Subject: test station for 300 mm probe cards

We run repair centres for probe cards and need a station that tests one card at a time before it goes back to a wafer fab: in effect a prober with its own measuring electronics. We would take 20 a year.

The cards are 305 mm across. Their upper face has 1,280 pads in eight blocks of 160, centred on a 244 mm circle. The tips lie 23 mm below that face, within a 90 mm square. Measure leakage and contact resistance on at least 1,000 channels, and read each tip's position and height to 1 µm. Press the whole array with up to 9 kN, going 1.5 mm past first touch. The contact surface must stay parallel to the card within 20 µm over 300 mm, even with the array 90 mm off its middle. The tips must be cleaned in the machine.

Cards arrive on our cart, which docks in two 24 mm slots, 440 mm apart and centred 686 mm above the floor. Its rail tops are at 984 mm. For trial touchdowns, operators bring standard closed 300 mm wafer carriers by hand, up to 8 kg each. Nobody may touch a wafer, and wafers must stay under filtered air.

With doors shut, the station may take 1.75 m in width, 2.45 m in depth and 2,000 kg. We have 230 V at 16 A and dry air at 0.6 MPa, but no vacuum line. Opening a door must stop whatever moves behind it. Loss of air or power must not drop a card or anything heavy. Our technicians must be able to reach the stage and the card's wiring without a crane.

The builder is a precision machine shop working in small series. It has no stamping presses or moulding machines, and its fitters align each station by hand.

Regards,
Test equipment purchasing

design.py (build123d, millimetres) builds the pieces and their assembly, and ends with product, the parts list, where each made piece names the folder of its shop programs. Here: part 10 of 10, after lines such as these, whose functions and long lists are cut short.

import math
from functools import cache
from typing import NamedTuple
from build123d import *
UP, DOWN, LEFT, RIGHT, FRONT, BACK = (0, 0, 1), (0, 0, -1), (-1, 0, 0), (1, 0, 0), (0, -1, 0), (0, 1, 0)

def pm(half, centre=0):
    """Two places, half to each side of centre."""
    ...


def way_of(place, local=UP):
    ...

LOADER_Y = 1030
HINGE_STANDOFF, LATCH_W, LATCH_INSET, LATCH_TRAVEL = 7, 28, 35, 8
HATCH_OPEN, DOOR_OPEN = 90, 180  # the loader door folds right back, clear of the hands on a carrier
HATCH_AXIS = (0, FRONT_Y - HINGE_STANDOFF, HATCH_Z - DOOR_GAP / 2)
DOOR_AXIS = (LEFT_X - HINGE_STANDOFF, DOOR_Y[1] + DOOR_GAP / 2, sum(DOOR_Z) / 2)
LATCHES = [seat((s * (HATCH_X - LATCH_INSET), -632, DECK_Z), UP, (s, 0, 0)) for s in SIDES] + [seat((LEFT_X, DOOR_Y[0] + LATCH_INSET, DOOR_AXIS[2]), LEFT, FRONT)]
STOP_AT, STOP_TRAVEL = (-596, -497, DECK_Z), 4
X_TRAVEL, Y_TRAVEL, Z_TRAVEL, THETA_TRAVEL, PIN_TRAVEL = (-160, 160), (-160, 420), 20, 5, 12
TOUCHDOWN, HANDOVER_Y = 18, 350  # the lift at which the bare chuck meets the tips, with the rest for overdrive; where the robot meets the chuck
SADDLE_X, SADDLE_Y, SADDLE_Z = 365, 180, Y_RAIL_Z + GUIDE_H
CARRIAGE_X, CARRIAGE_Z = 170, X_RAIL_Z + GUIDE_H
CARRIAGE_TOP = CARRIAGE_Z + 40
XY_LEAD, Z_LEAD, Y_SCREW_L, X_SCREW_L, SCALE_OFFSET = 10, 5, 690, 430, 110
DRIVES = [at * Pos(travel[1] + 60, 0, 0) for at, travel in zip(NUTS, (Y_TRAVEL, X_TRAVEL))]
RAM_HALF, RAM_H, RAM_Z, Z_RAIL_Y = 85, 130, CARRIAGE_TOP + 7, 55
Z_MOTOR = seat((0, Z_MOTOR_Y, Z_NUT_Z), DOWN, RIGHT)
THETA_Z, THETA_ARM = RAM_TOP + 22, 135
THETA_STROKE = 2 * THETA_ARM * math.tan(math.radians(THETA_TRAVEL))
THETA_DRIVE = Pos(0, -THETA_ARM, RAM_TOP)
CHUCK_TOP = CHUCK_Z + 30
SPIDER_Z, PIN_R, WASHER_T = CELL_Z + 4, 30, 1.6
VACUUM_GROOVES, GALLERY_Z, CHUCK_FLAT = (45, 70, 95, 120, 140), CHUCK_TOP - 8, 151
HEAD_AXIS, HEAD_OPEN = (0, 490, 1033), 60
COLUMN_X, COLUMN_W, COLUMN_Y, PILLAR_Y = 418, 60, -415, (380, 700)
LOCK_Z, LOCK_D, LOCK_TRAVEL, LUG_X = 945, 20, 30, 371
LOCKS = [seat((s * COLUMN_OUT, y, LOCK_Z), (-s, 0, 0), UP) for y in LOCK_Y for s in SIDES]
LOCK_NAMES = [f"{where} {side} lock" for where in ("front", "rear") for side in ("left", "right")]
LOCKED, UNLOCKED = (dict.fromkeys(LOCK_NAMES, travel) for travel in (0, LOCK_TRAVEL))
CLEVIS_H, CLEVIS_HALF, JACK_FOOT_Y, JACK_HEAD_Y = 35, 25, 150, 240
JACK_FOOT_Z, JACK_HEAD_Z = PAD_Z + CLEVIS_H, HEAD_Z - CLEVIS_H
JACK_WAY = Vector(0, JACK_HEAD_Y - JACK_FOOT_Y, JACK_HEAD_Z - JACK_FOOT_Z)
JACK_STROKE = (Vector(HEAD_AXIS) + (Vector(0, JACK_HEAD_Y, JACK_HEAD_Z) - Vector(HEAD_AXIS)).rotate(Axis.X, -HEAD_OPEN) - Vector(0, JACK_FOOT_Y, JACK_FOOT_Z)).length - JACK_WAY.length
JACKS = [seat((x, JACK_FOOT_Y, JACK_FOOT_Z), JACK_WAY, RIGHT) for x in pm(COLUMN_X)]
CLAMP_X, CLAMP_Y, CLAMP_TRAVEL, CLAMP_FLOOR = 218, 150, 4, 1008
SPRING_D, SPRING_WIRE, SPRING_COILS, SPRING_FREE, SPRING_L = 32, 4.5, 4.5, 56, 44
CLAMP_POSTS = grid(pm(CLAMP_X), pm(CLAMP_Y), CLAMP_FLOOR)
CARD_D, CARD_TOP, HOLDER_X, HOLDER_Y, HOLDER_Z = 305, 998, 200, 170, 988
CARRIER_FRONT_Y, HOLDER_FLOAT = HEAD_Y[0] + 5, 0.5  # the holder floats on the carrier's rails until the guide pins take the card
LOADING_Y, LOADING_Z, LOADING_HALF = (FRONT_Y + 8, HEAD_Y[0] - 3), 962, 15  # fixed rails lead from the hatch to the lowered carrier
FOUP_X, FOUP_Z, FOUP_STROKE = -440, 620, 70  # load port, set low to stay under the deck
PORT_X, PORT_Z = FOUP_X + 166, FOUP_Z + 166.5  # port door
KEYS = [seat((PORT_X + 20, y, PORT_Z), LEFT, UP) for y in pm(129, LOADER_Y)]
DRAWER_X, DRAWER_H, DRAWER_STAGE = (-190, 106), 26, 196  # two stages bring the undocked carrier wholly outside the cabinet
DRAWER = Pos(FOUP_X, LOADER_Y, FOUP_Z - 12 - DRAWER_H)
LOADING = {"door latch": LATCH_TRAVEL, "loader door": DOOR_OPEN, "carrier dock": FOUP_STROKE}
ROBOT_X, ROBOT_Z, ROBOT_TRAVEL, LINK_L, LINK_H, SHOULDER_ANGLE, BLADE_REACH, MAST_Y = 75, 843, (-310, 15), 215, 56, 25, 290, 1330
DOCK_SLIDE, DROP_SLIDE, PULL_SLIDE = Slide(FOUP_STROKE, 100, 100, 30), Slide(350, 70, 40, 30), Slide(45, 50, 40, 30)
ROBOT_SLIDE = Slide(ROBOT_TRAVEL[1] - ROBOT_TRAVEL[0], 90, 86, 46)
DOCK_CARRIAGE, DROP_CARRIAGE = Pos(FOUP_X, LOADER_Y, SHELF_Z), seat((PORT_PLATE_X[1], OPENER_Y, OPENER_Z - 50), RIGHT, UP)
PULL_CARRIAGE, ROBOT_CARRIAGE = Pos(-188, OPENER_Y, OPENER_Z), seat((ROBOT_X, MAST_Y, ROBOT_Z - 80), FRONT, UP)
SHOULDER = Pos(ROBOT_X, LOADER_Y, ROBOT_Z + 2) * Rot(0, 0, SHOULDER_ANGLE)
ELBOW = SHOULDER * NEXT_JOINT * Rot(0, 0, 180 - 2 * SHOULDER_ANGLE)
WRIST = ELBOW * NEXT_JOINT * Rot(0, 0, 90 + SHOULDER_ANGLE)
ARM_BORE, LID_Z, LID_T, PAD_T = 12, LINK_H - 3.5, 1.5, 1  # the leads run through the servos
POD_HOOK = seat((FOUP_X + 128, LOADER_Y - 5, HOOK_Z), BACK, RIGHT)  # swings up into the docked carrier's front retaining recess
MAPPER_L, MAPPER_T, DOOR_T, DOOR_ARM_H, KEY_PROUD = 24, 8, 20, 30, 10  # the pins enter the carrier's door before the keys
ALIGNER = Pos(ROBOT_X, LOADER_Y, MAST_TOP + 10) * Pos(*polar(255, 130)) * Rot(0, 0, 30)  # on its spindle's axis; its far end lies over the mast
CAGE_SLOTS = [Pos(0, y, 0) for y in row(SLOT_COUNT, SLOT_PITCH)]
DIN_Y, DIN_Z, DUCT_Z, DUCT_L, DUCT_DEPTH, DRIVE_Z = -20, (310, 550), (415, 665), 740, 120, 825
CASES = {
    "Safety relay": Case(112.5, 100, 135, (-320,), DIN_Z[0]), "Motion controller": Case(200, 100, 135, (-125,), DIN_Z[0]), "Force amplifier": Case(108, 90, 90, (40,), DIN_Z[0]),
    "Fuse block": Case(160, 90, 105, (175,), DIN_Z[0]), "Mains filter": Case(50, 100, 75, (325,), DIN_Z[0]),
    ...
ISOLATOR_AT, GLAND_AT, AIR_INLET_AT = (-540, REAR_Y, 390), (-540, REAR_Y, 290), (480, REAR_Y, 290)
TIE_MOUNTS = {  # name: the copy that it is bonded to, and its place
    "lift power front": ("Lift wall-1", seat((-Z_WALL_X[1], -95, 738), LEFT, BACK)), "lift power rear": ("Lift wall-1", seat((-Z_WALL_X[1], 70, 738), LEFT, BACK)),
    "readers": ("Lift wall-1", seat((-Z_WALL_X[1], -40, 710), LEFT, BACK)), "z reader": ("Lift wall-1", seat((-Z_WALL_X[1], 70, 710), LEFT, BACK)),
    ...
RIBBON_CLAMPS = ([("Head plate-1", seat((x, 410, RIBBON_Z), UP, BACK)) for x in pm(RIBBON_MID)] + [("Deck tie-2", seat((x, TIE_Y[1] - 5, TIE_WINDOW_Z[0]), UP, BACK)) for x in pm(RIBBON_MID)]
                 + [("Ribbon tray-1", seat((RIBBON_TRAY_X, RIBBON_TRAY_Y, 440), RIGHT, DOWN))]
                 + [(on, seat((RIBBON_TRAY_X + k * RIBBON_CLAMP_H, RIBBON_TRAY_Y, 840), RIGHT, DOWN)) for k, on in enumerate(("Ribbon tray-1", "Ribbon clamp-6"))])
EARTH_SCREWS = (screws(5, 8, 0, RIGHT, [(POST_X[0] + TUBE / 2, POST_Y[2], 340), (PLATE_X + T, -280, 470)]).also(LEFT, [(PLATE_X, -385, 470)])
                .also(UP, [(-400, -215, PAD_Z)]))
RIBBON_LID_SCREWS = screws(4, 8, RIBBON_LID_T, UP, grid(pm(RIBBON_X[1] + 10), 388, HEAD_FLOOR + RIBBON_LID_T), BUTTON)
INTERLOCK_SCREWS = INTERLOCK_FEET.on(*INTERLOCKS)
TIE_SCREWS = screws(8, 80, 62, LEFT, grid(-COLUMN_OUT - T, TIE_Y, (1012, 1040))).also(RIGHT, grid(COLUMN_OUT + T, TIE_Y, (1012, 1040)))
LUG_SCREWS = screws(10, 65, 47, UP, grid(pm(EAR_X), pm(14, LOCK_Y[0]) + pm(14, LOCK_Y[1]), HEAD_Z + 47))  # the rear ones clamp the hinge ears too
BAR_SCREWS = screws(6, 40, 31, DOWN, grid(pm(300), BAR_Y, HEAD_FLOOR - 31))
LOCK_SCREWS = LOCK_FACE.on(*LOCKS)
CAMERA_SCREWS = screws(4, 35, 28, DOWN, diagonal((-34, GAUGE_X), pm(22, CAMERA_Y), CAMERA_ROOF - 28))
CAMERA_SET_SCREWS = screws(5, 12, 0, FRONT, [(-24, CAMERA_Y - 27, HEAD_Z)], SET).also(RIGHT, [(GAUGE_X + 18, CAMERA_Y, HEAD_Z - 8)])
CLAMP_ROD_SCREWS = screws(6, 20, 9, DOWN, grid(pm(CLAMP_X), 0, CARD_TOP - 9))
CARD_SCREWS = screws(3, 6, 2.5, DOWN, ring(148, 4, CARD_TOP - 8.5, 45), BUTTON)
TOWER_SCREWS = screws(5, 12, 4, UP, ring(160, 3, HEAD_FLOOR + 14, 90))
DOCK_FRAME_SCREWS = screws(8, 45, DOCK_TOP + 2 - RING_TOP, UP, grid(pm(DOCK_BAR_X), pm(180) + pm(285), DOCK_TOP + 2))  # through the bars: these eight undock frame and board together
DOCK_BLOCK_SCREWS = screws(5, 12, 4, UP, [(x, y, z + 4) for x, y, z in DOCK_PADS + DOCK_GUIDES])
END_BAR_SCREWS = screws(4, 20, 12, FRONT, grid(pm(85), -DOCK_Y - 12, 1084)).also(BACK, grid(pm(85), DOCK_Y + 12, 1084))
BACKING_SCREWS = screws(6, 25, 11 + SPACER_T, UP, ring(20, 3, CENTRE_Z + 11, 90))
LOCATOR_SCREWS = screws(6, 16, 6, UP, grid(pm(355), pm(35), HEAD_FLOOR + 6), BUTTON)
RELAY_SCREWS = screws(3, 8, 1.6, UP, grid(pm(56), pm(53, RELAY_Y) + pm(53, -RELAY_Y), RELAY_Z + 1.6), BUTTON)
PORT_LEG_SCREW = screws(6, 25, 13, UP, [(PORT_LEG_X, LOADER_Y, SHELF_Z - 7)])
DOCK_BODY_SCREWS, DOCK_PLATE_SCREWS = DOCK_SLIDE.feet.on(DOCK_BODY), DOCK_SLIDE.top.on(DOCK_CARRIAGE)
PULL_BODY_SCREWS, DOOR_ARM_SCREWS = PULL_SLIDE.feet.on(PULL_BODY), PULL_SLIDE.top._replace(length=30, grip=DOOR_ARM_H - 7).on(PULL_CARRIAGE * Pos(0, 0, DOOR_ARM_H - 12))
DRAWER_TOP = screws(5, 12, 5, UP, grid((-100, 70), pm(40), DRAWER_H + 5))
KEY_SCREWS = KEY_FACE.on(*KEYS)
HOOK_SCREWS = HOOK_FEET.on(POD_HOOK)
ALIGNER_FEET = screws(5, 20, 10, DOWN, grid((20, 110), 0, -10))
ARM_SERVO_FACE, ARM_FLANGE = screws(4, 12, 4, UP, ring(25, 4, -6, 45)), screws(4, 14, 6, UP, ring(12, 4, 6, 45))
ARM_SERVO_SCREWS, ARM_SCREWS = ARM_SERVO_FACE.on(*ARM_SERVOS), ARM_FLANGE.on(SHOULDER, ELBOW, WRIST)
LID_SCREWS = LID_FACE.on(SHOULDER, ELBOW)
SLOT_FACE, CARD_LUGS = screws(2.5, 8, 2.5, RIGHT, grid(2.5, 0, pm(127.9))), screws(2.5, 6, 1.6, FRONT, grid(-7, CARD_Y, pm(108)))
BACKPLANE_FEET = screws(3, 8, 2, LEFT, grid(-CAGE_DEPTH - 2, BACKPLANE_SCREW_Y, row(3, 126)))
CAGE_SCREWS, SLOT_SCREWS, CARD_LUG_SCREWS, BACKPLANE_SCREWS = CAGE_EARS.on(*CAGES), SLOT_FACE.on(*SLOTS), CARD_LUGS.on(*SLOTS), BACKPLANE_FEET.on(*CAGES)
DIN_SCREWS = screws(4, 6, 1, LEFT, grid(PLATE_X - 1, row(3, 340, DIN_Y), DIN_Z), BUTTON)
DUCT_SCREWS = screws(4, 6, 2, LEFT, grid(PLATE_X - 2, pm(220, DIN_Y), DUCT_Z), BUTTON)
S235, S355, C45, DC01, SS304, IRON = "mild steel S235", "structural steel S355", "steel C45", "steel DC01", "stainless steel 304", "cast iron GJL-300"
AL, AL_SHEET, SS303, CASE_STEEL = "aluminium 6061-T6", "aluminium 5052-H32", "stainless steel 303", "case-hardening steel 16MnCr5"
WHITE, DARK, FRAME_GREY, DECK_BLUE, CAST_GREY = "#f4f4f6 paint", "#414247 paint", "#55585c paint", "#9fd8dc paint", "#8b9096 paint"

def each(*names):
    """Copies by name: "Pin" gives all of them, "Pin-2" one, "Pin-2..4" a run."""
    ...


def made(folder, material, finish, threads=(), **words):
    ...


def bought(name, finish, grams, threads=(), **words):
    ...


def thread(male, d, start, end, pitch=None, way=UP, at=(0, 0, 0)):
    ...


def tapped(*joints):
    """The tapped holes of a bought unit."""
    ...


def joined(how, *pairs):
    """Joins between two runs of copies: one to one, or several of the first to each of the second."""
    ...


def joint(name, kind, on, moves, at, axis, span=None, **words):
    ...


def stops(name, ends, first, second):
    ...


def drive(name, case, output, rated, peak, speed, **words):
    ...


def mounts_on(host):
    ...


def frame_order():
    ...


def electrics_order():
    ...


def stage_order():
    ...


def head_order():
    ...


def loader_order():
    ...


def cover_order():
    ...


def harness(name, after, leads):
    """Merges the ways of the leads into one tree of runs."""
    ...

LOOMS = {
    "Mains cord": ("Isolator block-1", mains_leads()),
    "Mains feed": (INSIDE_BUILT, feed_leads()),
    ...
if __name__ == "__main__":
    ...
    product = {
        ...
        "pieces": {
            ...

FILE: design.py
            "Tie screw": {"bought": TIE_SCREWS.size},
            "Lug screw": {"bought": LUG_SCREWS.size},
            "Bar screw": {"bought": BAR_SCREWS.size},
            "Lock screw": {"bought": LOCK_SCREWS.size},
            "Camera block screw": {"bought": CAMERA_SCREWS.size},
            "Camera set screw": {"bought": CAMERA_SET_SCREWS.size},
            "Screw M6x20": {"bought": CLAMP_ROD_SCREWS.size},
            "Card screw": {"bought": CARD_SCREWS.size},
            "Tower screw": {"bought": TOWER_SCREWS.size},
            "Dock frame screw": {"bought": DOCK_FRAME_SCREWS.size},
            "Dock pad screw": {"bought": DOCK_BLOCK_SCREWS.size},
            "End bar screw": {"bought": END_BAR_SCREWS.size},
            "Backing screw": {"bought": BACKING_SCREWS.size},
            "Locator screw": {"bought": LOCATOR_SCREWS.size},
            "Relay board screw": {"bought": RELAY_SCREWS.size},
            "Loader floor": made("loader_floor", AL, "aluminium"),
            "Port plate": made("port_plate", AL, "aluminium"),
            "Pod sensor": bought("diffuse light sensor M12 x 1, 24 V 0.5 W", "nickel", 25, [thread(True, 12, 0, 12, 1)]),
            "Mapping sensor": bought("reflective laser wafer mapping sensor M12 x 1, 24 V 0.5 W", "nickel", 20, [thread(True, 12, 0, 5 + MAPPER_T, 1)]),
            "Hook actuator": bought("vane rotary air actuator 90 degrees, 1.2 N m, with hook and reed switches", "aluminium", 110),
            "Pod hook": bought("vane rotary air actuator 90 degrees, 1.2 N m, with hook and reed switches", "stainless steel", 45),
            "Hook screw": {"bought": HOOK_SCREWS.size},
            "Port shelf": made("port_shelf", AL, "aluminium"),
            "Port leg": made("port_leg", AL, "aluminium"),
            "Dock slide": bought("guided air cylinder slide table bore 25, stroke 70", "aluminium", 700),
            "Dock slide table": bought("guided air cylinder slide table bore 25, stroke 70", "aluminium", 600, tapped(DOCK_SLIDE.top)),
            "Carrier plate": made("carrier_plate", AL, "aluminium"),
            "Kinematic pin": made("kinematic_pin", SS303, "stainless steel"),
            "Drop slide": bought("guided rodless air cylinder bore 25, stroke 350, with end lock, pilot check valves and position transducer", "aluminium", 1300),
            "Drop slide table": bought("guided rodless air cylinder bore 25, stroke 350, with end lock, pilot check valves and position transducer", "aluminium", 200, tapped(DROP_SLIDE.top)),
            "Opener bracket": made("opener_bracket", AL, "aluminium"),
            "Pull slide": bought("guided air cylinder slide table bore 16, stroke 45, reed switches", "aluminium", 220),
            "Pull slide table": bought("guided air cylinder slide table bore 16, stroke 45, reed switches", "aluminium", 130, tapped(PULL_SLIDE.top)),
            "Door arm": made("door_arm", AL, "aluminium"),
            "Port door": made("port_door", AL, "aluminium"),
            "Mapper bracket": made("mapper_bracket", AL, "aluminium"),
            **{f"Drawer {member}": bought(f"telescopic ball slide table, 296 long, travel {2 * DRAWER_STAGE}, 25 kg, latching shut and open", "aluminium", grams, threads)
               for member, grams, threads in (("base", 900, ()), ("middle", 750, ()), ("table", 1100, tapped(DRAWER_TOP)))},
            "Screw M5x30": {"bought": DOOR_ARM_SCREWS.size},
            "Door pin": made("door_pin", SS303, "stainless steel"),
            "Key actuator": bought("vane rotary air actuator 90 degrees, 0.8 N m, with latch key and reed switches", "aluminium", 70),
            "Latch key": bought("vane rotary air actuator 90 degrees, 0.8 N m, with latch key and reed switches", "stainless steel", 10),
            "Robot mast": made("robot_mast", AL, "aluminium"),
            "Aligner shelf": made("aligner_shelf", AL, "aluminium"),
            "Aligner": bought("wafer pre-aligner 300 mm with spindle motor and edge sensor, 24 V 12 W", "black anodised aluminium", 1500, tapped(ALIGNER_FEET)),
            "Aligner spindle": bought("wafer pre-aligner 300 mm with spindle motor and edge sensor, 24 V 12 W", "#c9b99a plastic", 60),
            "Robot lift": bought("ball screw linear actuator 86 wide, stroke 325, servo motor 24 V 200 W with brake", "black anodised aluminium", 5200),
            "Robot lift table": bought("ball screw linear actuator 86 wide, stroke 325, servo motor 24 V 200 W with brake", "steel", 1100, tapped(ROBOT_SLIDE.top)),
            "Robot bracket": made("robot_bracket", AL, "aluminium"),
            "Arm servo": bought("strain wave servo actuator size 11, 100:1, 24 V 25 W, 5 N m", "black anodised aluminium", 430, tapped(ARM_SERVO_FACE)),
            "Arm servo flange": bought("strain wave servo actuator size 11, 100:1, 24 V 25 W, 5 N m", "steel", 120, tapped(ARM_FLANGE)),
            "Robot link": made("robot_link", AL, "aluminium"),
            "Link lid": made("link_lid", AL, "aluminium"),
            "Blade": made("blade", "ceramic Al2O3", "#efe9da plastic"),
            "Wafer pad": bought("wafer pad 8 x 1", "black rubber", 0.1, material="rubber FFKM"),
            "Blade washer": made("blade_washer", "PEEK", "#c9b99a plastic"),
            "Card cage": bought("19 inch subrack 6U, 84 HP, for 160 mm cards", "aluminium", 2300, tapped(SLOT_FACE.on(*CAGE_SLOTS), BACKPLANE_FEET)),
            "Backplane": made("backplane", "FR4", "#1f5a45 plastic"),
            "Meter card": made("meter_card", "FR4", "#1f5a45 plastic"),
            "Switch card": made("switch_card", "FR4", "#1f5a45 plastic"),
            "Card plug": bought("DIN 41612 type C plug, 64 contacts, right angle", "#cfd0cc plastic", 12),
            "Card panel": bought("subrack front panel 6U 8 HP with bar handle and card lugs", "#8e9094 paint", 110, tapped(CARD_LUGS)),
            "Electrical plate": made("electrical_plate", "galvanised steel DX51D", "zinc steel"),
            "DIN rail": bought("top hat rail 35 x 7.5, 740 long", "zinc steel", 240),
            "Wire duct": bought("slotted wiring duct 40 x 120, 740 long", "grey plastic", 420),
            "Duct lid": bought("snap-on lid for a wiring duct 40 wide, 740 long", "grey plastic", 80, material="PVC"),
            "Fuse block": bought("DIN rail electronic fuse block 24 V 20 A, eight outputs set to 2 to 6 A", "#5c6068 plastic", 320),
            "Isolator handle": bought("rotary mains isolator 230 V 25 A, lockable, 22 mm mount", "#d23a34 plastic", 30),
            "Chain anchor": made("chain_anchor", SS304, "stainless steel"),
            "Loom plate": made("loom_plate", SS304, "stainless steel"),
            "Ribbon tray": made("ribbon_tray", DC01, WHITE),
            "Ribbon lid": made("ribbon_lid", DC01, DECK_BLUE),
            "Button screw M4x8": {"bought": RIBBON_LID_SCREWS.size},
            "Ribbon clamp": bought("self-adhesive hinged flat cable clamp 83 wide, with spacer leaves for 10 layers", "grey plastic", 8),
            "Tie mount": bought("bonded cable tie mount 12 x 12", "black plastic", 1),
            "Grommet": bought("open rubber grommet 50 for a hole of 56", "black rubber", 9, material="rubber EPDM"),
            "Fan grommet": bought("rubber grommet 4.5 for a hole of 16", "black rubber", 1, material="rubber EPDM"),
            "Earth screw": {"bought": EARTH_SCREWS.size},
            "Earth nut": {"bought": "ISO4032 M5"},
            "Mains filter": bought("DIN rail mains filter 230 V 16 A", "aluminium", 450),
            "Circuit breaker": bought("DIN rail circuit breaker 2 pole, 230 V C10", "#e6e6e2 plastic", 230),
            "Contactor": bought("DIN rail contactor 3 pole, 230 V 18 A, coil 24 V, mirror contact", "#cfd0cc plastic", 480),
            "Safety relay": bought("DIN rail configurable safety relay 24 V 5 W, eight two-channel inputs, four separate safe outputs", "#e2c31c plastic", 450),
            "Power supply": bought("DIN rail power supply 230 V to 24 V 480 W", "aluminium", 1300),
            "Motion controller": bought("DIN rail motion controller with 32 inputs and outputs, 24 V 20 W", "#5c6068 plastic", 700),
            "Force amplifier": bought("DIN rail load cell amplifier, four channels, 24 V 3 W", "#3c6e4a plastic", 220),
            "Terminal strip": bought("DIN rail terminal block, 30 ways, 4 mm2", "grey plastic", 250),
            "Servo drive": bought("AC servo drive 230 V 750 W with safe torque off", "#2e3034 plastic", 1200),
            "Small axis drive": bought("six-axis low voltage motor drive 24 V 320 W, three supply inputs, fieldbus and safe torque off", "#2e3034 plastic", 1200),
            "Jack drive": bought("two-axis synchronising DC motor drive 24 V 240 W, Hall inputs, fieldbus and safe torque off", "#2e3034 plastic", 450),
            "Motor fuse block": bought("DIN rail fuse block 24 V, two feeds, four fuses of 10, 10, 4 and 1 A", "#5c6068 plastic", 120),
            "Computer": bought("fanless industrial computer 24 V 90 W, two PoE ports and two USB-C display ports", "black anodised aluminium", 3800),
            "Air plate": made("air_plate", "galvanised steel DX51D", "zinc steel"),
            "Air regulator": bought("filter regulator G1/4 with shut-off valve and pressure switch, 1 MPa", "#d8d9d4 plastic", 420),
            "Valve manifold": bought("fieldbus valve terminal 24 V 12 W with nine 5/2 valves, the fourth on its own supply, a safety exhaust valve for the other eight, and sensor inputs", "#d8d9d4 plastic", 1050),
            "Vacuum ejector": bought("vacuum ejector with valve and switch, 24 V 1 W, -85 kPa", "#d8d9d4 plastic", 120),
            "Mains isolator": bought("rotary mains isolator 230 V 25 A, lockable, 22 mm mount", "#e2c31c plastic", 90, [thread(True, 22, 0, -14, 1)]),
            "Isolator block": bought("contact block for a mains isolator, 2 pole 25 A", "black plastic", 110, [thread(False, 22, 0, 14, 1)]),
            "Mains gland": bought("cable gland M20 x 1.5", "black plastic", 14, [thread(True, 20, 0, -10, 1.5)]),
            "Gland nut": bought("lock nut M20 x 1.5", "black plastic", 3, [thread(False, 20, 0, 5, 1.5)]),
            "Air inlet": bought("bulkhead push-in fitting M16 x 1 for 8 mm hose", "nickel", 30, [thread(True, 16, 0, -20, 1)]),
            "Inlet nut": bought("bulkhead nut M16 x 1", "nickel", 5, [thread(False, 16, 0, 5, 1)]),
            "Interlock switch": bought("coded magnetic safety switch 24 V, 2 NC", "#d23a34 plastic", 30),
            "Interlock magnet": bought("self-adhesive coded magnet for a safety switch", "#d23a34 plastic", 20),
            "Magnet bracket": made("magnet_bracket", DC01, WHITE),
            "Port leg screw": {"bought": PORT_LEG_SCREW.size},
            "Slide screw": {"bought": DOCK_BODY_SCREWS.size},
            "Slide table screw": {"bought": DOCK_PLATE_SCREWS.size},
            "Key actuator screw": {"bought": KEY_SCREWS.size},
            "Arm screw": {"bought": ARM_SCREWS.size},
            "Lid screw": {"bought": LID_SCREWS.size},
            "Cage screw": {"bought": CAGE_SCREWS.size},
            "Card panel screw": {"bought": SLOT_SCREWS.size},
            "Card lug screw": {"bought": CARD_LUG_SCREWS.size},
            "Backplane screw": {"bought": BACKPLANE_SCREWS.size},
            "DIN rail screw": {"bought": DIN_SCREWS.size},
            "Duct screw": {"bought": DUCT_SCREWS.size},
            "Interlock screw": {"bought": INTERLOCK_SCREWS.size},
        },
        "bodies": {
            "frame": [],
            "loader door": each("Loader door", "Door hinge leaf", "Latch case-3", "Door stud-5..8", "Door nut-5..8", "Magnet bracket", "Interlock magnet-2"),
            "hatch": each("Hatch", "Hinge leaf-1..2", "Latch case-1..2", "Door stud-1..4", "Door nut-1..4", "Interlock magnet-1"),
            "left latch": each("Latch bolt-1"),
            "right latch": each("Latch bolt-2"),
            "door latch": each("Latch bolt-3"),
            "stop head": each("Stop head"),
            "isolator handle": each("Isolator handle"),
            "saddle": each("X rail", "Guide block-1..4", "Drive housing-2", "Bearing cap-2", "Tail housing-2", "Fixed bearing outer-2", "Tail bearing outer-2",
                "Y ball nut", "Stage motor-2", "Nut bracket-1", "Buffer-3..4", "X scale", "Scale reader-1", "Saddle", "X rail screw", "Y block screw",
                "Housing screw-5..8", "Tail screw-3..4", "Cap screw-5..8", "Stage motor screw-5..8", "Ball nut screw-1..4", "Bracket screw-1..4", "Reader screw-1..2",
                "Dowel-11..12", "X chain", "Cable tray", "Y chain arm", "X chain screw", "Chain end screw-1..2", "Tray screw-1..3", "Chain end-1"),
            "ram": each("Z rail", "Ram", "Z ball nut", "Lift nipple", "Z scale", "Theta ring outer", "Theta actuator", "Optics shelf", "Optics housing", "Tip camera", "Check plate",
                "Window", "Post collar", "Contact post", "Cleaning block", "Cleaning film", "Z rail screw", "Z nut screw", "Outer ring screw", "Theta actuator screw",
                "Shelf screw", "Optics screw", "Check plate screw", "Lens screw", "Prism-1", "Microscope lens-1", "Loom plate"),
            "carriage": each("Guide block-5..8", "Lift block", "Lift spacer", "X ball nut", "Nut bracket-2", "Scale reader-2", "Carriage", "Lift wall", "Lift belt", "Thrust bearing outer",
                "Thrust cap", "Motor bridge", "Lift motor", "Z reader", "X block screw", "Z block screw", "Ball nut screw-5..8", "Bracket screw-5..8",
                "Reader screw-3..4", "Wall screw", "Lift stop screw", "Z reader screw", "Thrust cap screw", "Lift motor screw", "Bridge screw", "Dowel-13..16",
                "X chain arm", "Chain end screw-3..4", "Tray screw-4..5", "Bridge washer", "Chain end-2") + mounts_on("Lift wall-1"),
            "y screw": each("Fixed bearing inner-1", "Tail bearing inner-1", "Y ball screw", "Lock nut-1", "Coupling-1", "Stage motor shaft-1", "Coupling screw-1..2"),
            "x screw": each("Fixed bearing inner-2", "Tail bearing inner-2", "X ball screw", "Lock nut-2", "Coupling-2", "Stage motor shaft-2", "Coupling screw-3..4"),
            "z screw": each("Z ball screw", "Pulley key", "Lift pulley", "Thrust bearing inner", "Thrust lock nut"),
            "z motor": each("Motor pulley", "Lift motor shaft", "Pulley screw"),
            "chuck": each("Theta ring inner", "Theta plate", "Theta plunger", "Load cell", "Chuck base", "Chuck insulator", "Chuck", "Vacuum fitting", "Insulating bush", "Chuck washer",
                "Pin cylinder", "Inner ring screw", "Cell shim", "Cell top screw", "Pin cylinder screw", "Chuck screw", "Return screw"),
            "theta slider": each("Theta slider"),
            "lift pins": each("Pin cylinder rod", "Pin spider", "Lift pin", "Spider screw"),
            "head": each("Hinge pin", "Hinge ear", "Head plate", "Rim pad", "Front bar", "Rear bar", "Lug cap", "Lock lug", "Clevis-3..4", "Clevis pin-3..4",
                "Clamp spring", "Clamp cylinder", "Pin tower", "Guide pin", "Spring pin block", "Dock ring", "Dock locator", "Motherboard", "Channel connector", "Dock frame",
                "Dock leg", "Dock post", "Dock bar", "Dock end bar", "Dock pad", "Dock guide", "Centre block", "Backing post", "Backing shim", "Relay board", "Ear screw", "Lug screw",
                "Bar screw", "Rim pad screw", "Clevis screw-5..8", "Dock ring screw", "Tower screw", "Dock frame screw", "Motherboard screw", "Dock pad screw",
                "End bar screw", "Centre screw", "Backing screw", "Locator screw", "Relay board screw", "Interlock magnet-3", "Grease nipple", "Lock bush",
                "Clevis clip-3..4", "Camera block", "Prism-2", "Wafer lens", "Wafer camera", "Height gauge", "Camera block screw", "Camera set screw",
                "Ribbon clamp-1..2", "Ribbon lid", "Ribbon lid screw") + mounts_on("Head plate-1"),
            **{name: each(f"Lock bolt-{k}", f"Lock rod-{k}") for k, name in enumerate(LOCK_NAMES, 1)},
            "left actuator": each("Head actuator-1"),
            "right actuator": each("Head actuator-2"),
            "left actuator rod": each("Head actuator rod-1"),
            "right actuator rod": each("Head actuator rod-2"),
            "clamp": each("Card carrier", "Clamp post", "Clamp rod", "Clamp rod screw"),
            "card": each("Card holder", "Probe card", "Card screw"),
            "carrier dock": each("Dock slide table", "Drawer base", "Drawer screw"),
            "drawer middle": each("Drawer middle"),
            "drawer": each("Drawer table", "Carrier plate", "Kinematic pin", "Carrier plate screw"),
            "opener": each("Drop slide table", "Opener bracket", "Pull slide", "Opener screw", "Pull slide screw") + mounts_on("Opener bracket-1"),
            "port door": each("Pull slide table", "Door arm", "Port door", "Door pin", "Key actuator", "Mapping sensor", "Mapper bracket", "Mapper screw",
                              "Door arm screw", "Port door screw", "Key actuator screw"),
            "front key": each("Latch key-1"),
            "rear key": each("Latch key-2"),
            "pod hook": each("Pod hook"),
            "aligner": each("Aligner spindle"),
            "robot base": each("Robot lift table", "Robot bracket", "Arm servo-1", "Robot bracket screw", "Arm servo screw-1..4") + mounts_on("Robot bracket-1"),
            "upper arm": each("Arm servo-2", "Arm servo flange-1", "Robot link-1", "Arm servo screw-5..8", "Arm screw-1..4", "Link lid-1", "Lid screw-1..2"),
            "forearm": each("Arm servo-3", "Arm servo flange-2", "Robot link-2", "Arm servo screw-9..12", "Arm screw-5..8", "Link lid-2", "Lid screw-3..4"),
            "blade": each("Arm servo flange-3", "Blade", "Blade washer", "Arm screw-9..12", "Wafer pad"),
        },
        "joins": [
            # MIG fillets on the frame, spot and stitch welds on the covers
            *joined("weld", ("Stage beam", "Cross beam-1"), ("Stage beam", "Cross beam-2"), ("Bay beam", "Cross beam-2"), ("Bay beam", "Cross beam-3"), ("Foot beam", "Cross beam-1"),
                    ("Cross beam", "Side sill-1"), ("Cross beam", "Side sill-2"), ("Sill tie", "Side sill"), ("Sill tie", "Front sill"), ("Front post", "Front sill"),
                    ("Side post", "Side sill"), ("Rear post", "Side sill"), ("Side post", "Mid rail"), ("Front post-2..3", "Cart rail"), ("Cart pad", "Cart rail"),
                    ("Side post-1..2", "Left top rail"), ("Rear post-1", "Left top rail"), ("Front post-1", "Left top rail"), ("Front cross rail", "Left top rail"), ("Bay cross rail", "Left top rail"),
                    ("Side post-3..4", "Right top rail"), ("Rear post-2", "Right top rail"), ("Front post-4", "Right top rail"), ("Front cross rail", "Right top rail"), ("Bay cross rail", "Right top rail"),
                    ("Hatch tie", "Front post-2..3"), ("Hatch tie", "Front cross rail"), ("Rack bar", "Side sill-2"), ("Rack bar", "Right top rail"), ("Monitor pad", "Left top rail"),
                    ("Monitor pad", "Front cross rail"), ("Stage beam", "Floor pan"), ("Floor pan", "Front sill"),
                    ("Mount pad-1..2", "Cross beam-1..2"), ("Mount pad-3..4", "Cross beam-1..2"), ("Foot block-1..2", "Foot beam"), ("Foot block-3..6", "Cross beam-2..3"),
                    ("Cleat-1..2", "Front panel"), ("Cleat-3..4", "Left corner"), ("Cleat-5..6", "Corner cover"), ("Cleat-7..8", "Loader panel"),
                    ("Front rim", "Front panel"), ("Wing rim", "Wing panel"), ("Hood foot", "Hood"), ("Left fan box", "Bay top cover"), ("Right fan box", "Bay top cover"),
                    ("Monitor post", "Monitor pivot"), ("Monitor arm", "Monitor post"), ("Y chain arm", "Cable tray"), ("Ribbon tray", "Bulkhead"), ("Magnet bracket", "Loader door")),
            *joined("press", ("Top stud", "Top cover"), ("Bay top stud", "Bay top cover"), ("Filter stud", "Bay top cover"), ("Panel stud-1..4", "Side panel"), ("Panel stud-5..6", "Rack panel"), ("Pocket stud", "Corner cover"),
                    ("Hinge stud-1..4", "Front panel"), ("Hinge stud-5..8", "Loader panel"), ("Door stud-1..4", "Hatch"), ("Door stud-5..8", "Loader door"),
                    ("Tail bearing inner-1", "Y ball screw"), ("Tail bearing inner-2", "X ball screw"), ("Hinge bush", "Hinge block"), ("Hinge pin", "Hinge ear"), ("Lock bush", "Lock lug"),
                    ("Dowel-1..10", "Base casting"), ("Dowel-11..12", "Saddle"), ("Dowel-13..16", "Carriage"), ("Dowel-17..20", "Rear pillar"), ("Dowel-21", "Port plate"),
                    ("Buffer-1", "Tail housing-1"), ("Buffer-2", "Bearing cap-1"), ("Buffer-3", "Tail housing-2"), ("Buffer-4", "Bearing cap-2"),
                    ("Guide pin", "Pin tower"), ("Kinematic pin", "Carrier plate"), ("Door pin", "Port door")),
            *joined("clamp", ("Coupling-1", "Y ball screw"), ("Coupling-2", "X ball screw"), ("Coupling", "Stage motor shaft"), ("Motor pulley", "Lift motor shaft")),
            *joined("snap", ("Clevis clip", "Clevis pin"), ("Latch case-1..2", "Hatch"), ("Latch case-3", "Loader door"), ("Duct lid", "Wire duct"),
                    *[(unit, f"DIN rail-{DIN_Z.index(case.z) + 1}") for unit, case in CASES.items() if case.z in DIN_Z]),
            *[[copy, host, "glue"] for copy, (host, _) in zip(each("Tie mount", "Ribbon clamp"), [*TIE_MOUNTS.values(), *RIBBON_CLAMPS])],
            *joined("glue", ("Y scale", "Base casting"), ("X scale", "Saddle"), ("Z scale", "Ram"), ("Prism-1", "Optics housing"), ("Prism-2", "Camera block"),
                    ("Side edge-1", "Left deck trim"), ("Side edge-2", "Right deck trim"), ("Front edge", "Top cover"),
                    ("Hatch seal", "Front cross rail"), ("Window", "Check plate"), ("Post collar", "Check plate"),
                    ("Wafer pad", "Blade"), ("Contact post", "Post collar"), ("Cleaning film", "Cleaning block"), ("Interlock magnet-1", "Hatch"), ("Interlock magnet-2", "Magnet bracket"), ("Interlock magnet-3", "Head plate")),
            *joined("solder", ("Channel connector", "Motherboard"), ("Card plug-1", "Meter card"), ("Card plug-2..20", "Switch card"), ("Card plug-21..39", "Switch card")),
            *joined("rests", ("Foot stud", "Foot plate"), ("Left prefilter", "Left fan box"), ("Right prefilter", "Right fan box"), *[("Base casting", mount) for mount in each("Air mount")]),
        ],
        "joints": [
            joint("y axis", "slide", "frame", "saddle", (0, 0, SADDLE_Z), BACK, Y_TRAVEL),
            joint("x axis", "slide", "saddle", "carriage", (0, 0, CARRIAGE_Z), RIGHT, X_TRAVEL),
            joint("z axis", "slide", "carriage", "ram", (0, 0, RAM_Z), UP, (0, Z_TRAVEL)),
            joint("theta", "hinge", "ram", "chuck", (0, 0, THETA_Z), UP, pm(THETA_TRAVEL)),
            joint("theta slide", "slide", "ram", "theta slider", THETA_DRIVE.position, RIGHT, pm(THETA_STROKE / 2)),
            joint("lift pins", "slide", "chuck", "lift pins", (0, 0, SPIDER_Z), UP, (0, PIN_TRAVEL)),
            joint("y screw", "hinge", "frame", "y screw", DRIVES[0].position, BACK),
            joint("x screw", "hinge", "saddle", "x screw", DRIVES[1].position, RIGHT),
            joint("z screw", "hinge", "carriage", "z screw", (0, 0, CARRIAGE_TOP), UP),
            joint("z motor", "hinge", "carriage", "z motor", Z_MOTOR.position, UP),
            *[joint(name, "slide", "frame", name, at.position, way_of(at, DOWN), (0, LOCK_TRAVEL)) for name, at in zip(LOCK_NAMES, LOCKS)],
            joint("head", "hinge", "frame", "head", HEAD_AXIS, LEFT, (0, HEAD_OPEN), after=UNLOCKED),
            *[joint(f"{side} actuator swing", "hinge", "frame", f"{side} actuator", at.position, RIGHT) for side, at in zip(("left", "right"), JACKS)],
            *[joint(f"{side} actuator", "slide", f"{side} actuator", f"{side} actuator rod", at.position, JACK_WAY.normalized(), (0, JACK_STROKE),
                    after=UNLOCKED) for side, at in zip(("left", "right"), JACKS)],
            joint("card clamp", "slide", "head", "clamp", (0, 0, CARD_TOP), DOWN, (0, CLAMP_TRAVEL)),
            joint("card", "slide", "clamp", "card", (0, 0, HOLDER_Z), FRONT, (-HOLDER_FLOAT, HOLDER_Y - LOADING_Y[0]), comes_out=True,
                  after={"left latch": LATCH_TRAVEL, "right latch": LATCH_TRAVEL, "hatch": 90, "card clamp": CLAMP_TRAVEL}),
            joint("hatch", "hinge", "frame", "hatch", HATCH_AXIS, RIGHT, (0, HATCH_OPEN), after={"left latch": LATCH_TRAVEL, "right latch": LATCH_TRAVEL}, holds_by=["Hinge base-1", "Hinge leaf-1"]),
            joint("loader door", "hinge", "frame", "loader door", DOOR_AXIS, DOWN, (0, DOOR_OPEN), after={"door latch": LATCH_TRAVEL}, holds_by=["Door hinge base-1", "Door hinge leaf-1"]),
            *[joint(name, "slide", door, name, at.position, way_of(at, LEFT), (0, LATCH_TRAVEL), holds_by=[f"Latch case-{k}", f"Latch bolt-{k}"])
              for k, name, door, at in zip((1, 2, 3), ("left latch", "right latch", "door latch"), ("hatch", "hatch", "loader door"), LATCHES)],
            joint("stop button", "slide", "frame", "stop head", STOP_AT, DOWN, (0, STOP_TRAVEL), holds_by=["Stop switch-1", "Stop head-1"]),
            joint("isolator", "hinge", "frame", "isolator handle", ISOLATOR_AT, BACK, (0, 90), holds_by=["Mains isolator-1", "Isolator handle-1"]),
            joint("carrier dock", "slide", "frame", "carrier dock", DOCK_CARRIAGE.position, LEFT, (0, FOUP_STROKE)),
            joint("drawer middle", "slide", "carrier dock", "drawer middle", DRAWER.position, LEFT, (0, DRAWER_STAGE), after=LOADING, holds_by=["Drawer base-1", "Drawer middle-1"]),
            joint("drawer", "slide", "drawer middle", "drawer", DRAWER.position, LEFT, (0, DRAWER_STAGE), after=LOADING, holds_by=["Drawer middle-1", "Drawer table-1"]),
            joint("pod hook", "hinge", "frame", "pod hook", POD_HOOK.position, FRONT, (0, 90)),
            joint("door drop", "slide", "frame", "opener", DROP_CARRIAGE.position, DOWN, (0, DROP_SLIDE.stroke), after={"door pull": PULL_SLIDE.stroke}),
            joint("door pull", "slide", "opener", "port door", PULL_CARRIAGE.position, RIGHT, (0, PULL_SLIDE.stroke)),
            *[joint(name, "hinge", "port door", name, at.position, LEFT, (0, 90)) for name, at in zip(("front key", "rear key"), KEYS)],
            joint("robot lift", "slide", "frame", "robot base", ROBOT_CARRIAGE.position, UP, ROBOT_TRAVEL),
            joint("shoulder", "hinge", "robot base", "upper arm", SHOULDER.position, UP, (-235, 60)),
            joint("elbow", "hinge", "upper arm", "forearm", ELBOW.position, UP, (-110, 210)),
            joint("wrist", "hinge", "forearm", "blade", WRIST.position, UP, (-160, 160)),
            joint("aligner", "hinge", "frame", "aligner", ALIGNER.position, UP),
        ],
        "stops": [
            *[{"joint": name, "at": end, "between": [nut, buffer]}
              for name, end, nut, buffer in zip(["y axis"] * 2 + ["x axis"] * 2, Y_TRAVEL + X_TRAVEL, ["Y ball nut-1"] * 2 + ["X ball nut-1"] * 2, each("Buffer"))],
            *stops("z axis", (0, Z_TRAVEL), "Ram-1", "Lift stop screw-1"),
            *stops("theta slide", pm(THETA_STROKE / 2), "Theta slider-1", "Theta actuator-1"),
            *stops("lift pins", (0, PIN_TRAVEL), "Pin cylinder rod-1", "Pin cylinder-1"),
            *[stop for k, name in enumerate(LOCK_NAMES, 1)
              for stop in stops(name, (0,), f"Lock bolt-{k}", f"Lock bush-{k}") + stops(name, (LOCK_TRAVEL,), f"Lock rod-{k}", f"Lock cylinder-{k}")],
            *stops("head", (0,), "Head plate-1", "Front column-1"),
            *[stop for k, side in enumerate(("left", "right"), 1) for stop in stops(f"{side} actuator", (0,), "Head plate-1", f"Front column-{k}")
              + stops(f"{side} actuator", (JACK_STROKE,), f"Head actuator rod-{k}", f"Head actuator-{k}")],
            *stops("card clamp", (0,), "Probe card-1", "Pin tower-1"),
            *stops("card clamp", (CLAMP_TRAVEL,), "Clamp rod-1", "Clamp cylinder-1"),
            *stops("card", (-HOLDER_FLOAT,), "Card holder-1", "Card carrier-1"),
            *stops("hatch", (0, HATCH_OPEN), "Hinge leaf-1", "Hinge base-1"),
            *stops("loader door", (0, DOOR_OPEN), "Door hinge leaf-1", "Door hinge base-1"),
            *stops("left latch", (0, LATCH_TRAVEL), "Latch bolt-1", "Latch case-1"),
            *stops("right latch", (0, LATCH_TRAVEL), "Latch bolt-2", "Latch case-2"),
            *stops("door latch", (0, LATCH_TRAVEL), "Latch bolt-3", "Latch case-3"),
            *stops("stop button", (0, STOP_TRAVEL), "Stop head-1", "Stop switch-1"),
            *stops("isolator", (0, 90), "Isolator handle-1", "Mains isolator-1"),
            *stops("carrier dock", (0, FOUP_STROKE), "Dock slide table-1", "Dock slide-1"),
            *stops("drawer middle", (0, DRAWER_STAGE), "Drawer middle-1", "Drawer base-1"),
            *stops("drawer", (0, DRAWER_STAGE), "Drawer table-1", "Drawer middle-1"),
            *stops("door drop", (0, DROP_SLIDE.stroke), "Drop slide table-1", "Drop slide-1"),
            *stops("door pull", (0, PULL_SLIDE.stroke), "Pull slide table-1", "Pull slide-1"),
            *stops("robot lift", ROBOT_TRAVEL, "Robot lift table-1", "Robot lift-1"),
        ],
        "loops": [
            {"between": ["chuck", "theta slider"], "type": "slot", "at": (0, -THETA_ARM, THETA_Z + 10), "axis": UP, "along": BACK},
            *[{"between": [f"{side} actuator rod", "head"], "at": (x, JACK_HEAD_Y, JACK_HEAD_Z), "axis": RIGHT} for side, x in zip(("left", "right"), pm(COLUMN_X))],
        ],
        "couples": [
            {"follows": "y screw", "drive": "y axis", "ratio": -360 / XY_LEAD, "between": ["Y ball screw-1", "Y ball nut-1"], "unit": True},
            {"follows": "x screw", "drive": "x axis", "ratio": -360 / XY_LEAD, "between": ["X ball screw-1", "X ball nut-1"], "unit": True},
            {"follows": "z screw", "drive": "z axis", "ratio": -360 / Z_LEAD, "between": ["Z ball screw-1", "Z ball nut-1"], "unit": True},
            {"follows": "z motor", "drive": "z screw", "between": ["Motor pulley-1", "Lift pulley-1"], "belt": "Lift belt-1"},
        ],
        "springs": [{"copy": copy, "from": ["head", (x, y, z)], "to": ["clamp", (x, y, z + SPRING_L)]}
                    for copy, (x, y, z) in zip(each("Clamp spring"), CLAMP_POSTS)],
        # Ball screws at 90% efficiency, cylinders at 0.55 MPa
        "drives": [
            drive("y axis", "Stage motor-1", "Stage motor shaft-1", 715, 2100, 250),
            drive("x axis", "Stage motor-2", "Stage motor shaft-2", 715, 2100, 250),
            drive("z axis", "Lift motor-1", "Lift motor shaft-1", 10800, 15000, 30, brake=True),
            drive("theta", "Theta actuator-1", "Theta slider-1", 20, 20, 4),
            drive("lift pins", "Pin cylinder-1", "Pin cylinder rod-1", 100, 100, 30),
            *[drive(name, f"Lock cylinder-{k}", f"Lock rod-{k}", 970, 970, 60) for k, name in enumerate(LOCK_NAMES, 1)],
            drive("head", "Head actuator-1", "Head actuator rod-1", 2660, 2660, 2, brake=True),  # both actuators together
            drive("card clamp", "Clamp cylinder-1", "Clamp rod-1", 3420, 3420, 10),  # both cylinders together
            drive("carrier dock", "Dock slide-1", "Dock slide table-1", 250, 250, 50),
            drive("pod hook", "Hook actuator-1", "Pod hook-1", 1.2, 1.2, 180),
            drive("door drop", "Drop slide-1", "Drop slide table-1", 250, 250, 150, brake=True),
            drive("door pull", "Pull slide-1", "Pull slide table-1", 100, 100, 50),
            drive("front key", "Key actuator-1", "Latch key-1", 0.8, 0.8, 180),
            drive("rear key", "Key actuator-2", "Latch key-2", 0.8, 0.8, 180),
            drive("robot lift", "Robot lift-1", "Robot lift table-1", 360, 1000, 200, brake=True),
            drive("aligner", "Aligner-1", "Aligner spindle-1", 0.1, 0.2, 360),
            *[drive(name, f"Arm servo-{k}", f"Arm servo flange-{k}", 5, 11, 120) for k, name in enumerate(("shoulder", "elbow", "wrist"), 1)],
        ],
        "tools": [
            {"on": "Chuck-1", "at": (0, 0, CHUCK_TOP), "payload_kg": 1},  # a wafer or check disc; the probing force stands under loads
            {"on": "Blade-1", "at": (WRIST * Pos(BLADE_REACH, 0, 3 + PAD_T)).position, "payload_kg": 0.15},
            {"on": "Carrier plate-1", "at": (FOUP_X, LOADER_Y, FOUP_Z), "payload_kg": 9},
        ],
        # Supplies
        #   230 V 16 A: cord > gland > isolator > filter > two breakers; earth wires to frame, electrical plate, base, service panel and both doors
        #   breaker 1 > both contactors in series > terminal strip > servo drives 1 to 3 > Y and X motors (400 W), lift motor (750 W)
        #   breaker 2 > both power supplies, 24 V 20 A each
        #   supply 1 > fuse block > computer, motion controller, safety relay, force amplifier, card cages, fans
        #   supply 2 > a pole of each contactor > motor fuses > small axis drive > robot lift (10 A), arm servos and aligner (4 A), theta (1 A)
        #   supply 2 > motor fuse (10 A), ahead of the contactors > jack drive > head actuators, whose Hall encoders keep them in step within 0.5
        #   the 0 V of each supply is bonded to earth at the terminal strip (PELV)
        #   stage and loader zone: stop switch, three interlock switches and start button > safety relay > contactor coils, safe torque off and the dump valve of load port, head locks and lift pins
        #   head zone: stop switch, hatch switch, head button and the three switching edges > safety relay > safe torque off of the jack drive; the head moves only while the button is held, the way that the screen says
        #   computer > monitors (USB-C), cameras (PoE), meter card (USB); fieldbus > motion controller > force amplifier > the five drives
        #   motion controller > scale readers, reed switches, sensors, lights, ejector and valve terminal > sensors of card clamp and load port
        #   each backplane makes 12 V 2 A for its cards; ribbons: cage to cage, 18 of 64 channels and the head bus > motherboard > relay boards
        #   the last switch card > four-wire leads > chuck and both contact posts
        #   air 0.6 MPa: inlet > regulator > valve manifold > air mounts, cylinders and ejector > vacuum > chuck
        "cables": [],
        "harnesses": [harness(name, *loom) for name, loom in LOOMS.items()],
        "order": frame_order() + electrics_order() + stage_order() + head_order() + loader_order() + cover_order(),

        "show": [
            # a card and a wafer carrier are loaded
            {"move": {"left latch": LATCH_TRAVEL, "right latch": LATCH_TRAVEL, "door latch": LATCH_TRAVEL, "card clamp": CLAMP_TRAVEL}, "seconds": 0.1},
            {"move": {"hatch": HATCH_OPEN, **LOADING}, "seconds": 0.4},
            {"move": {"card": 500, "drawer middle": DRAWER_STAGE, "drawer": DRAWER_STAGE}, "seconds": 0.4},
            {"move": {"card": 0, "drawer middle": 0, "drawer": 0, "carrier dock": 0}, "seconds": 0.4},
            {"move": {"hatch": 0, "loader door": 0}, "seconds": 0.2},
            {"move": {"card clamp": 0, **UNLOCKED}, "seconds": 0.1},
            {"move": {"head": HEAD_OPEN, "pod hook": 90, "front key": 90, "rear key": 90, "door pull": PULL_SLIDE.stroke}, "seconds": 0.5},
            # the robot brings a wafer to the chuck
            {"move": {"y axis": HANDOVER_Y, "x axis": ROBOT_X, "door drop": DROP_SLIDE.stroke, "aligner": 360}, "seconds": 0.6},
            {"move": {"shoulder": -90, "elbow": 180, "wrist": -90, "lift pins": PIN_TRAVEL}, "seconds": 0.6},
            {"move": {"shoulder": 0, "elbow": 0, "wrist": 0, "lift pins": 0}, "seconds": 0.5},
            # the stage steps and aligns
            {"move": {"y axis": -120, "x axis": -150, "z axis": TOUCHDOWN - 1, "theta": 4, "robot lift": -200}, "seconds": 0.7},
            {"move": {"y axis": 0, "x axis": 0, "z axis": 0, "theta": 0, "robot lift": 0}, "seconds": 0.5},
            # the head is locked, and the chuck rises to the tips
            {"move": {"head": 0}, "seconds": 0.7},
            {"move": LOCKED, "seconds": 0.4},
            {"move": {"left latch": 0, "right latch": 0, "door latch": 0, "z axis": TOUCHDOWN}, "seconds": 0.3},
        ],
        "spec": {
            "grams": 1600000,
            "volts": 230, "watts": 2500, "wafer": 300, "range_c": [20, 23],
            "mates": [["Chuck-1", "wafer chuck 300", (0, 0, CHUCK_TOP), UP], ["Carrier plate-1", "load port", (FOUP_X, LOADER_Y, FOUP_Z), UP],
                      ["Port door-1", "port door", (PORT_X, LOADER_Y, PORT_Z), LEFT], ["Monitor arm-1", "VESA 100"]],
            "flows": [{"of": "air", "bar": -0.85, "in": (VACUUM_GROOVES[0], 0, CHUCK_TOP - 2), "out": (CHUCK_FLAT + 12, 0, GALLERY_Z), "bore": 1}],  # the chuck's vacuum
            "loads": [{"on": "Chuck-1", "newtons": 9810, "way": DOWN, "at": (0, 0, CHUCK_TOP)}],
        },
    }
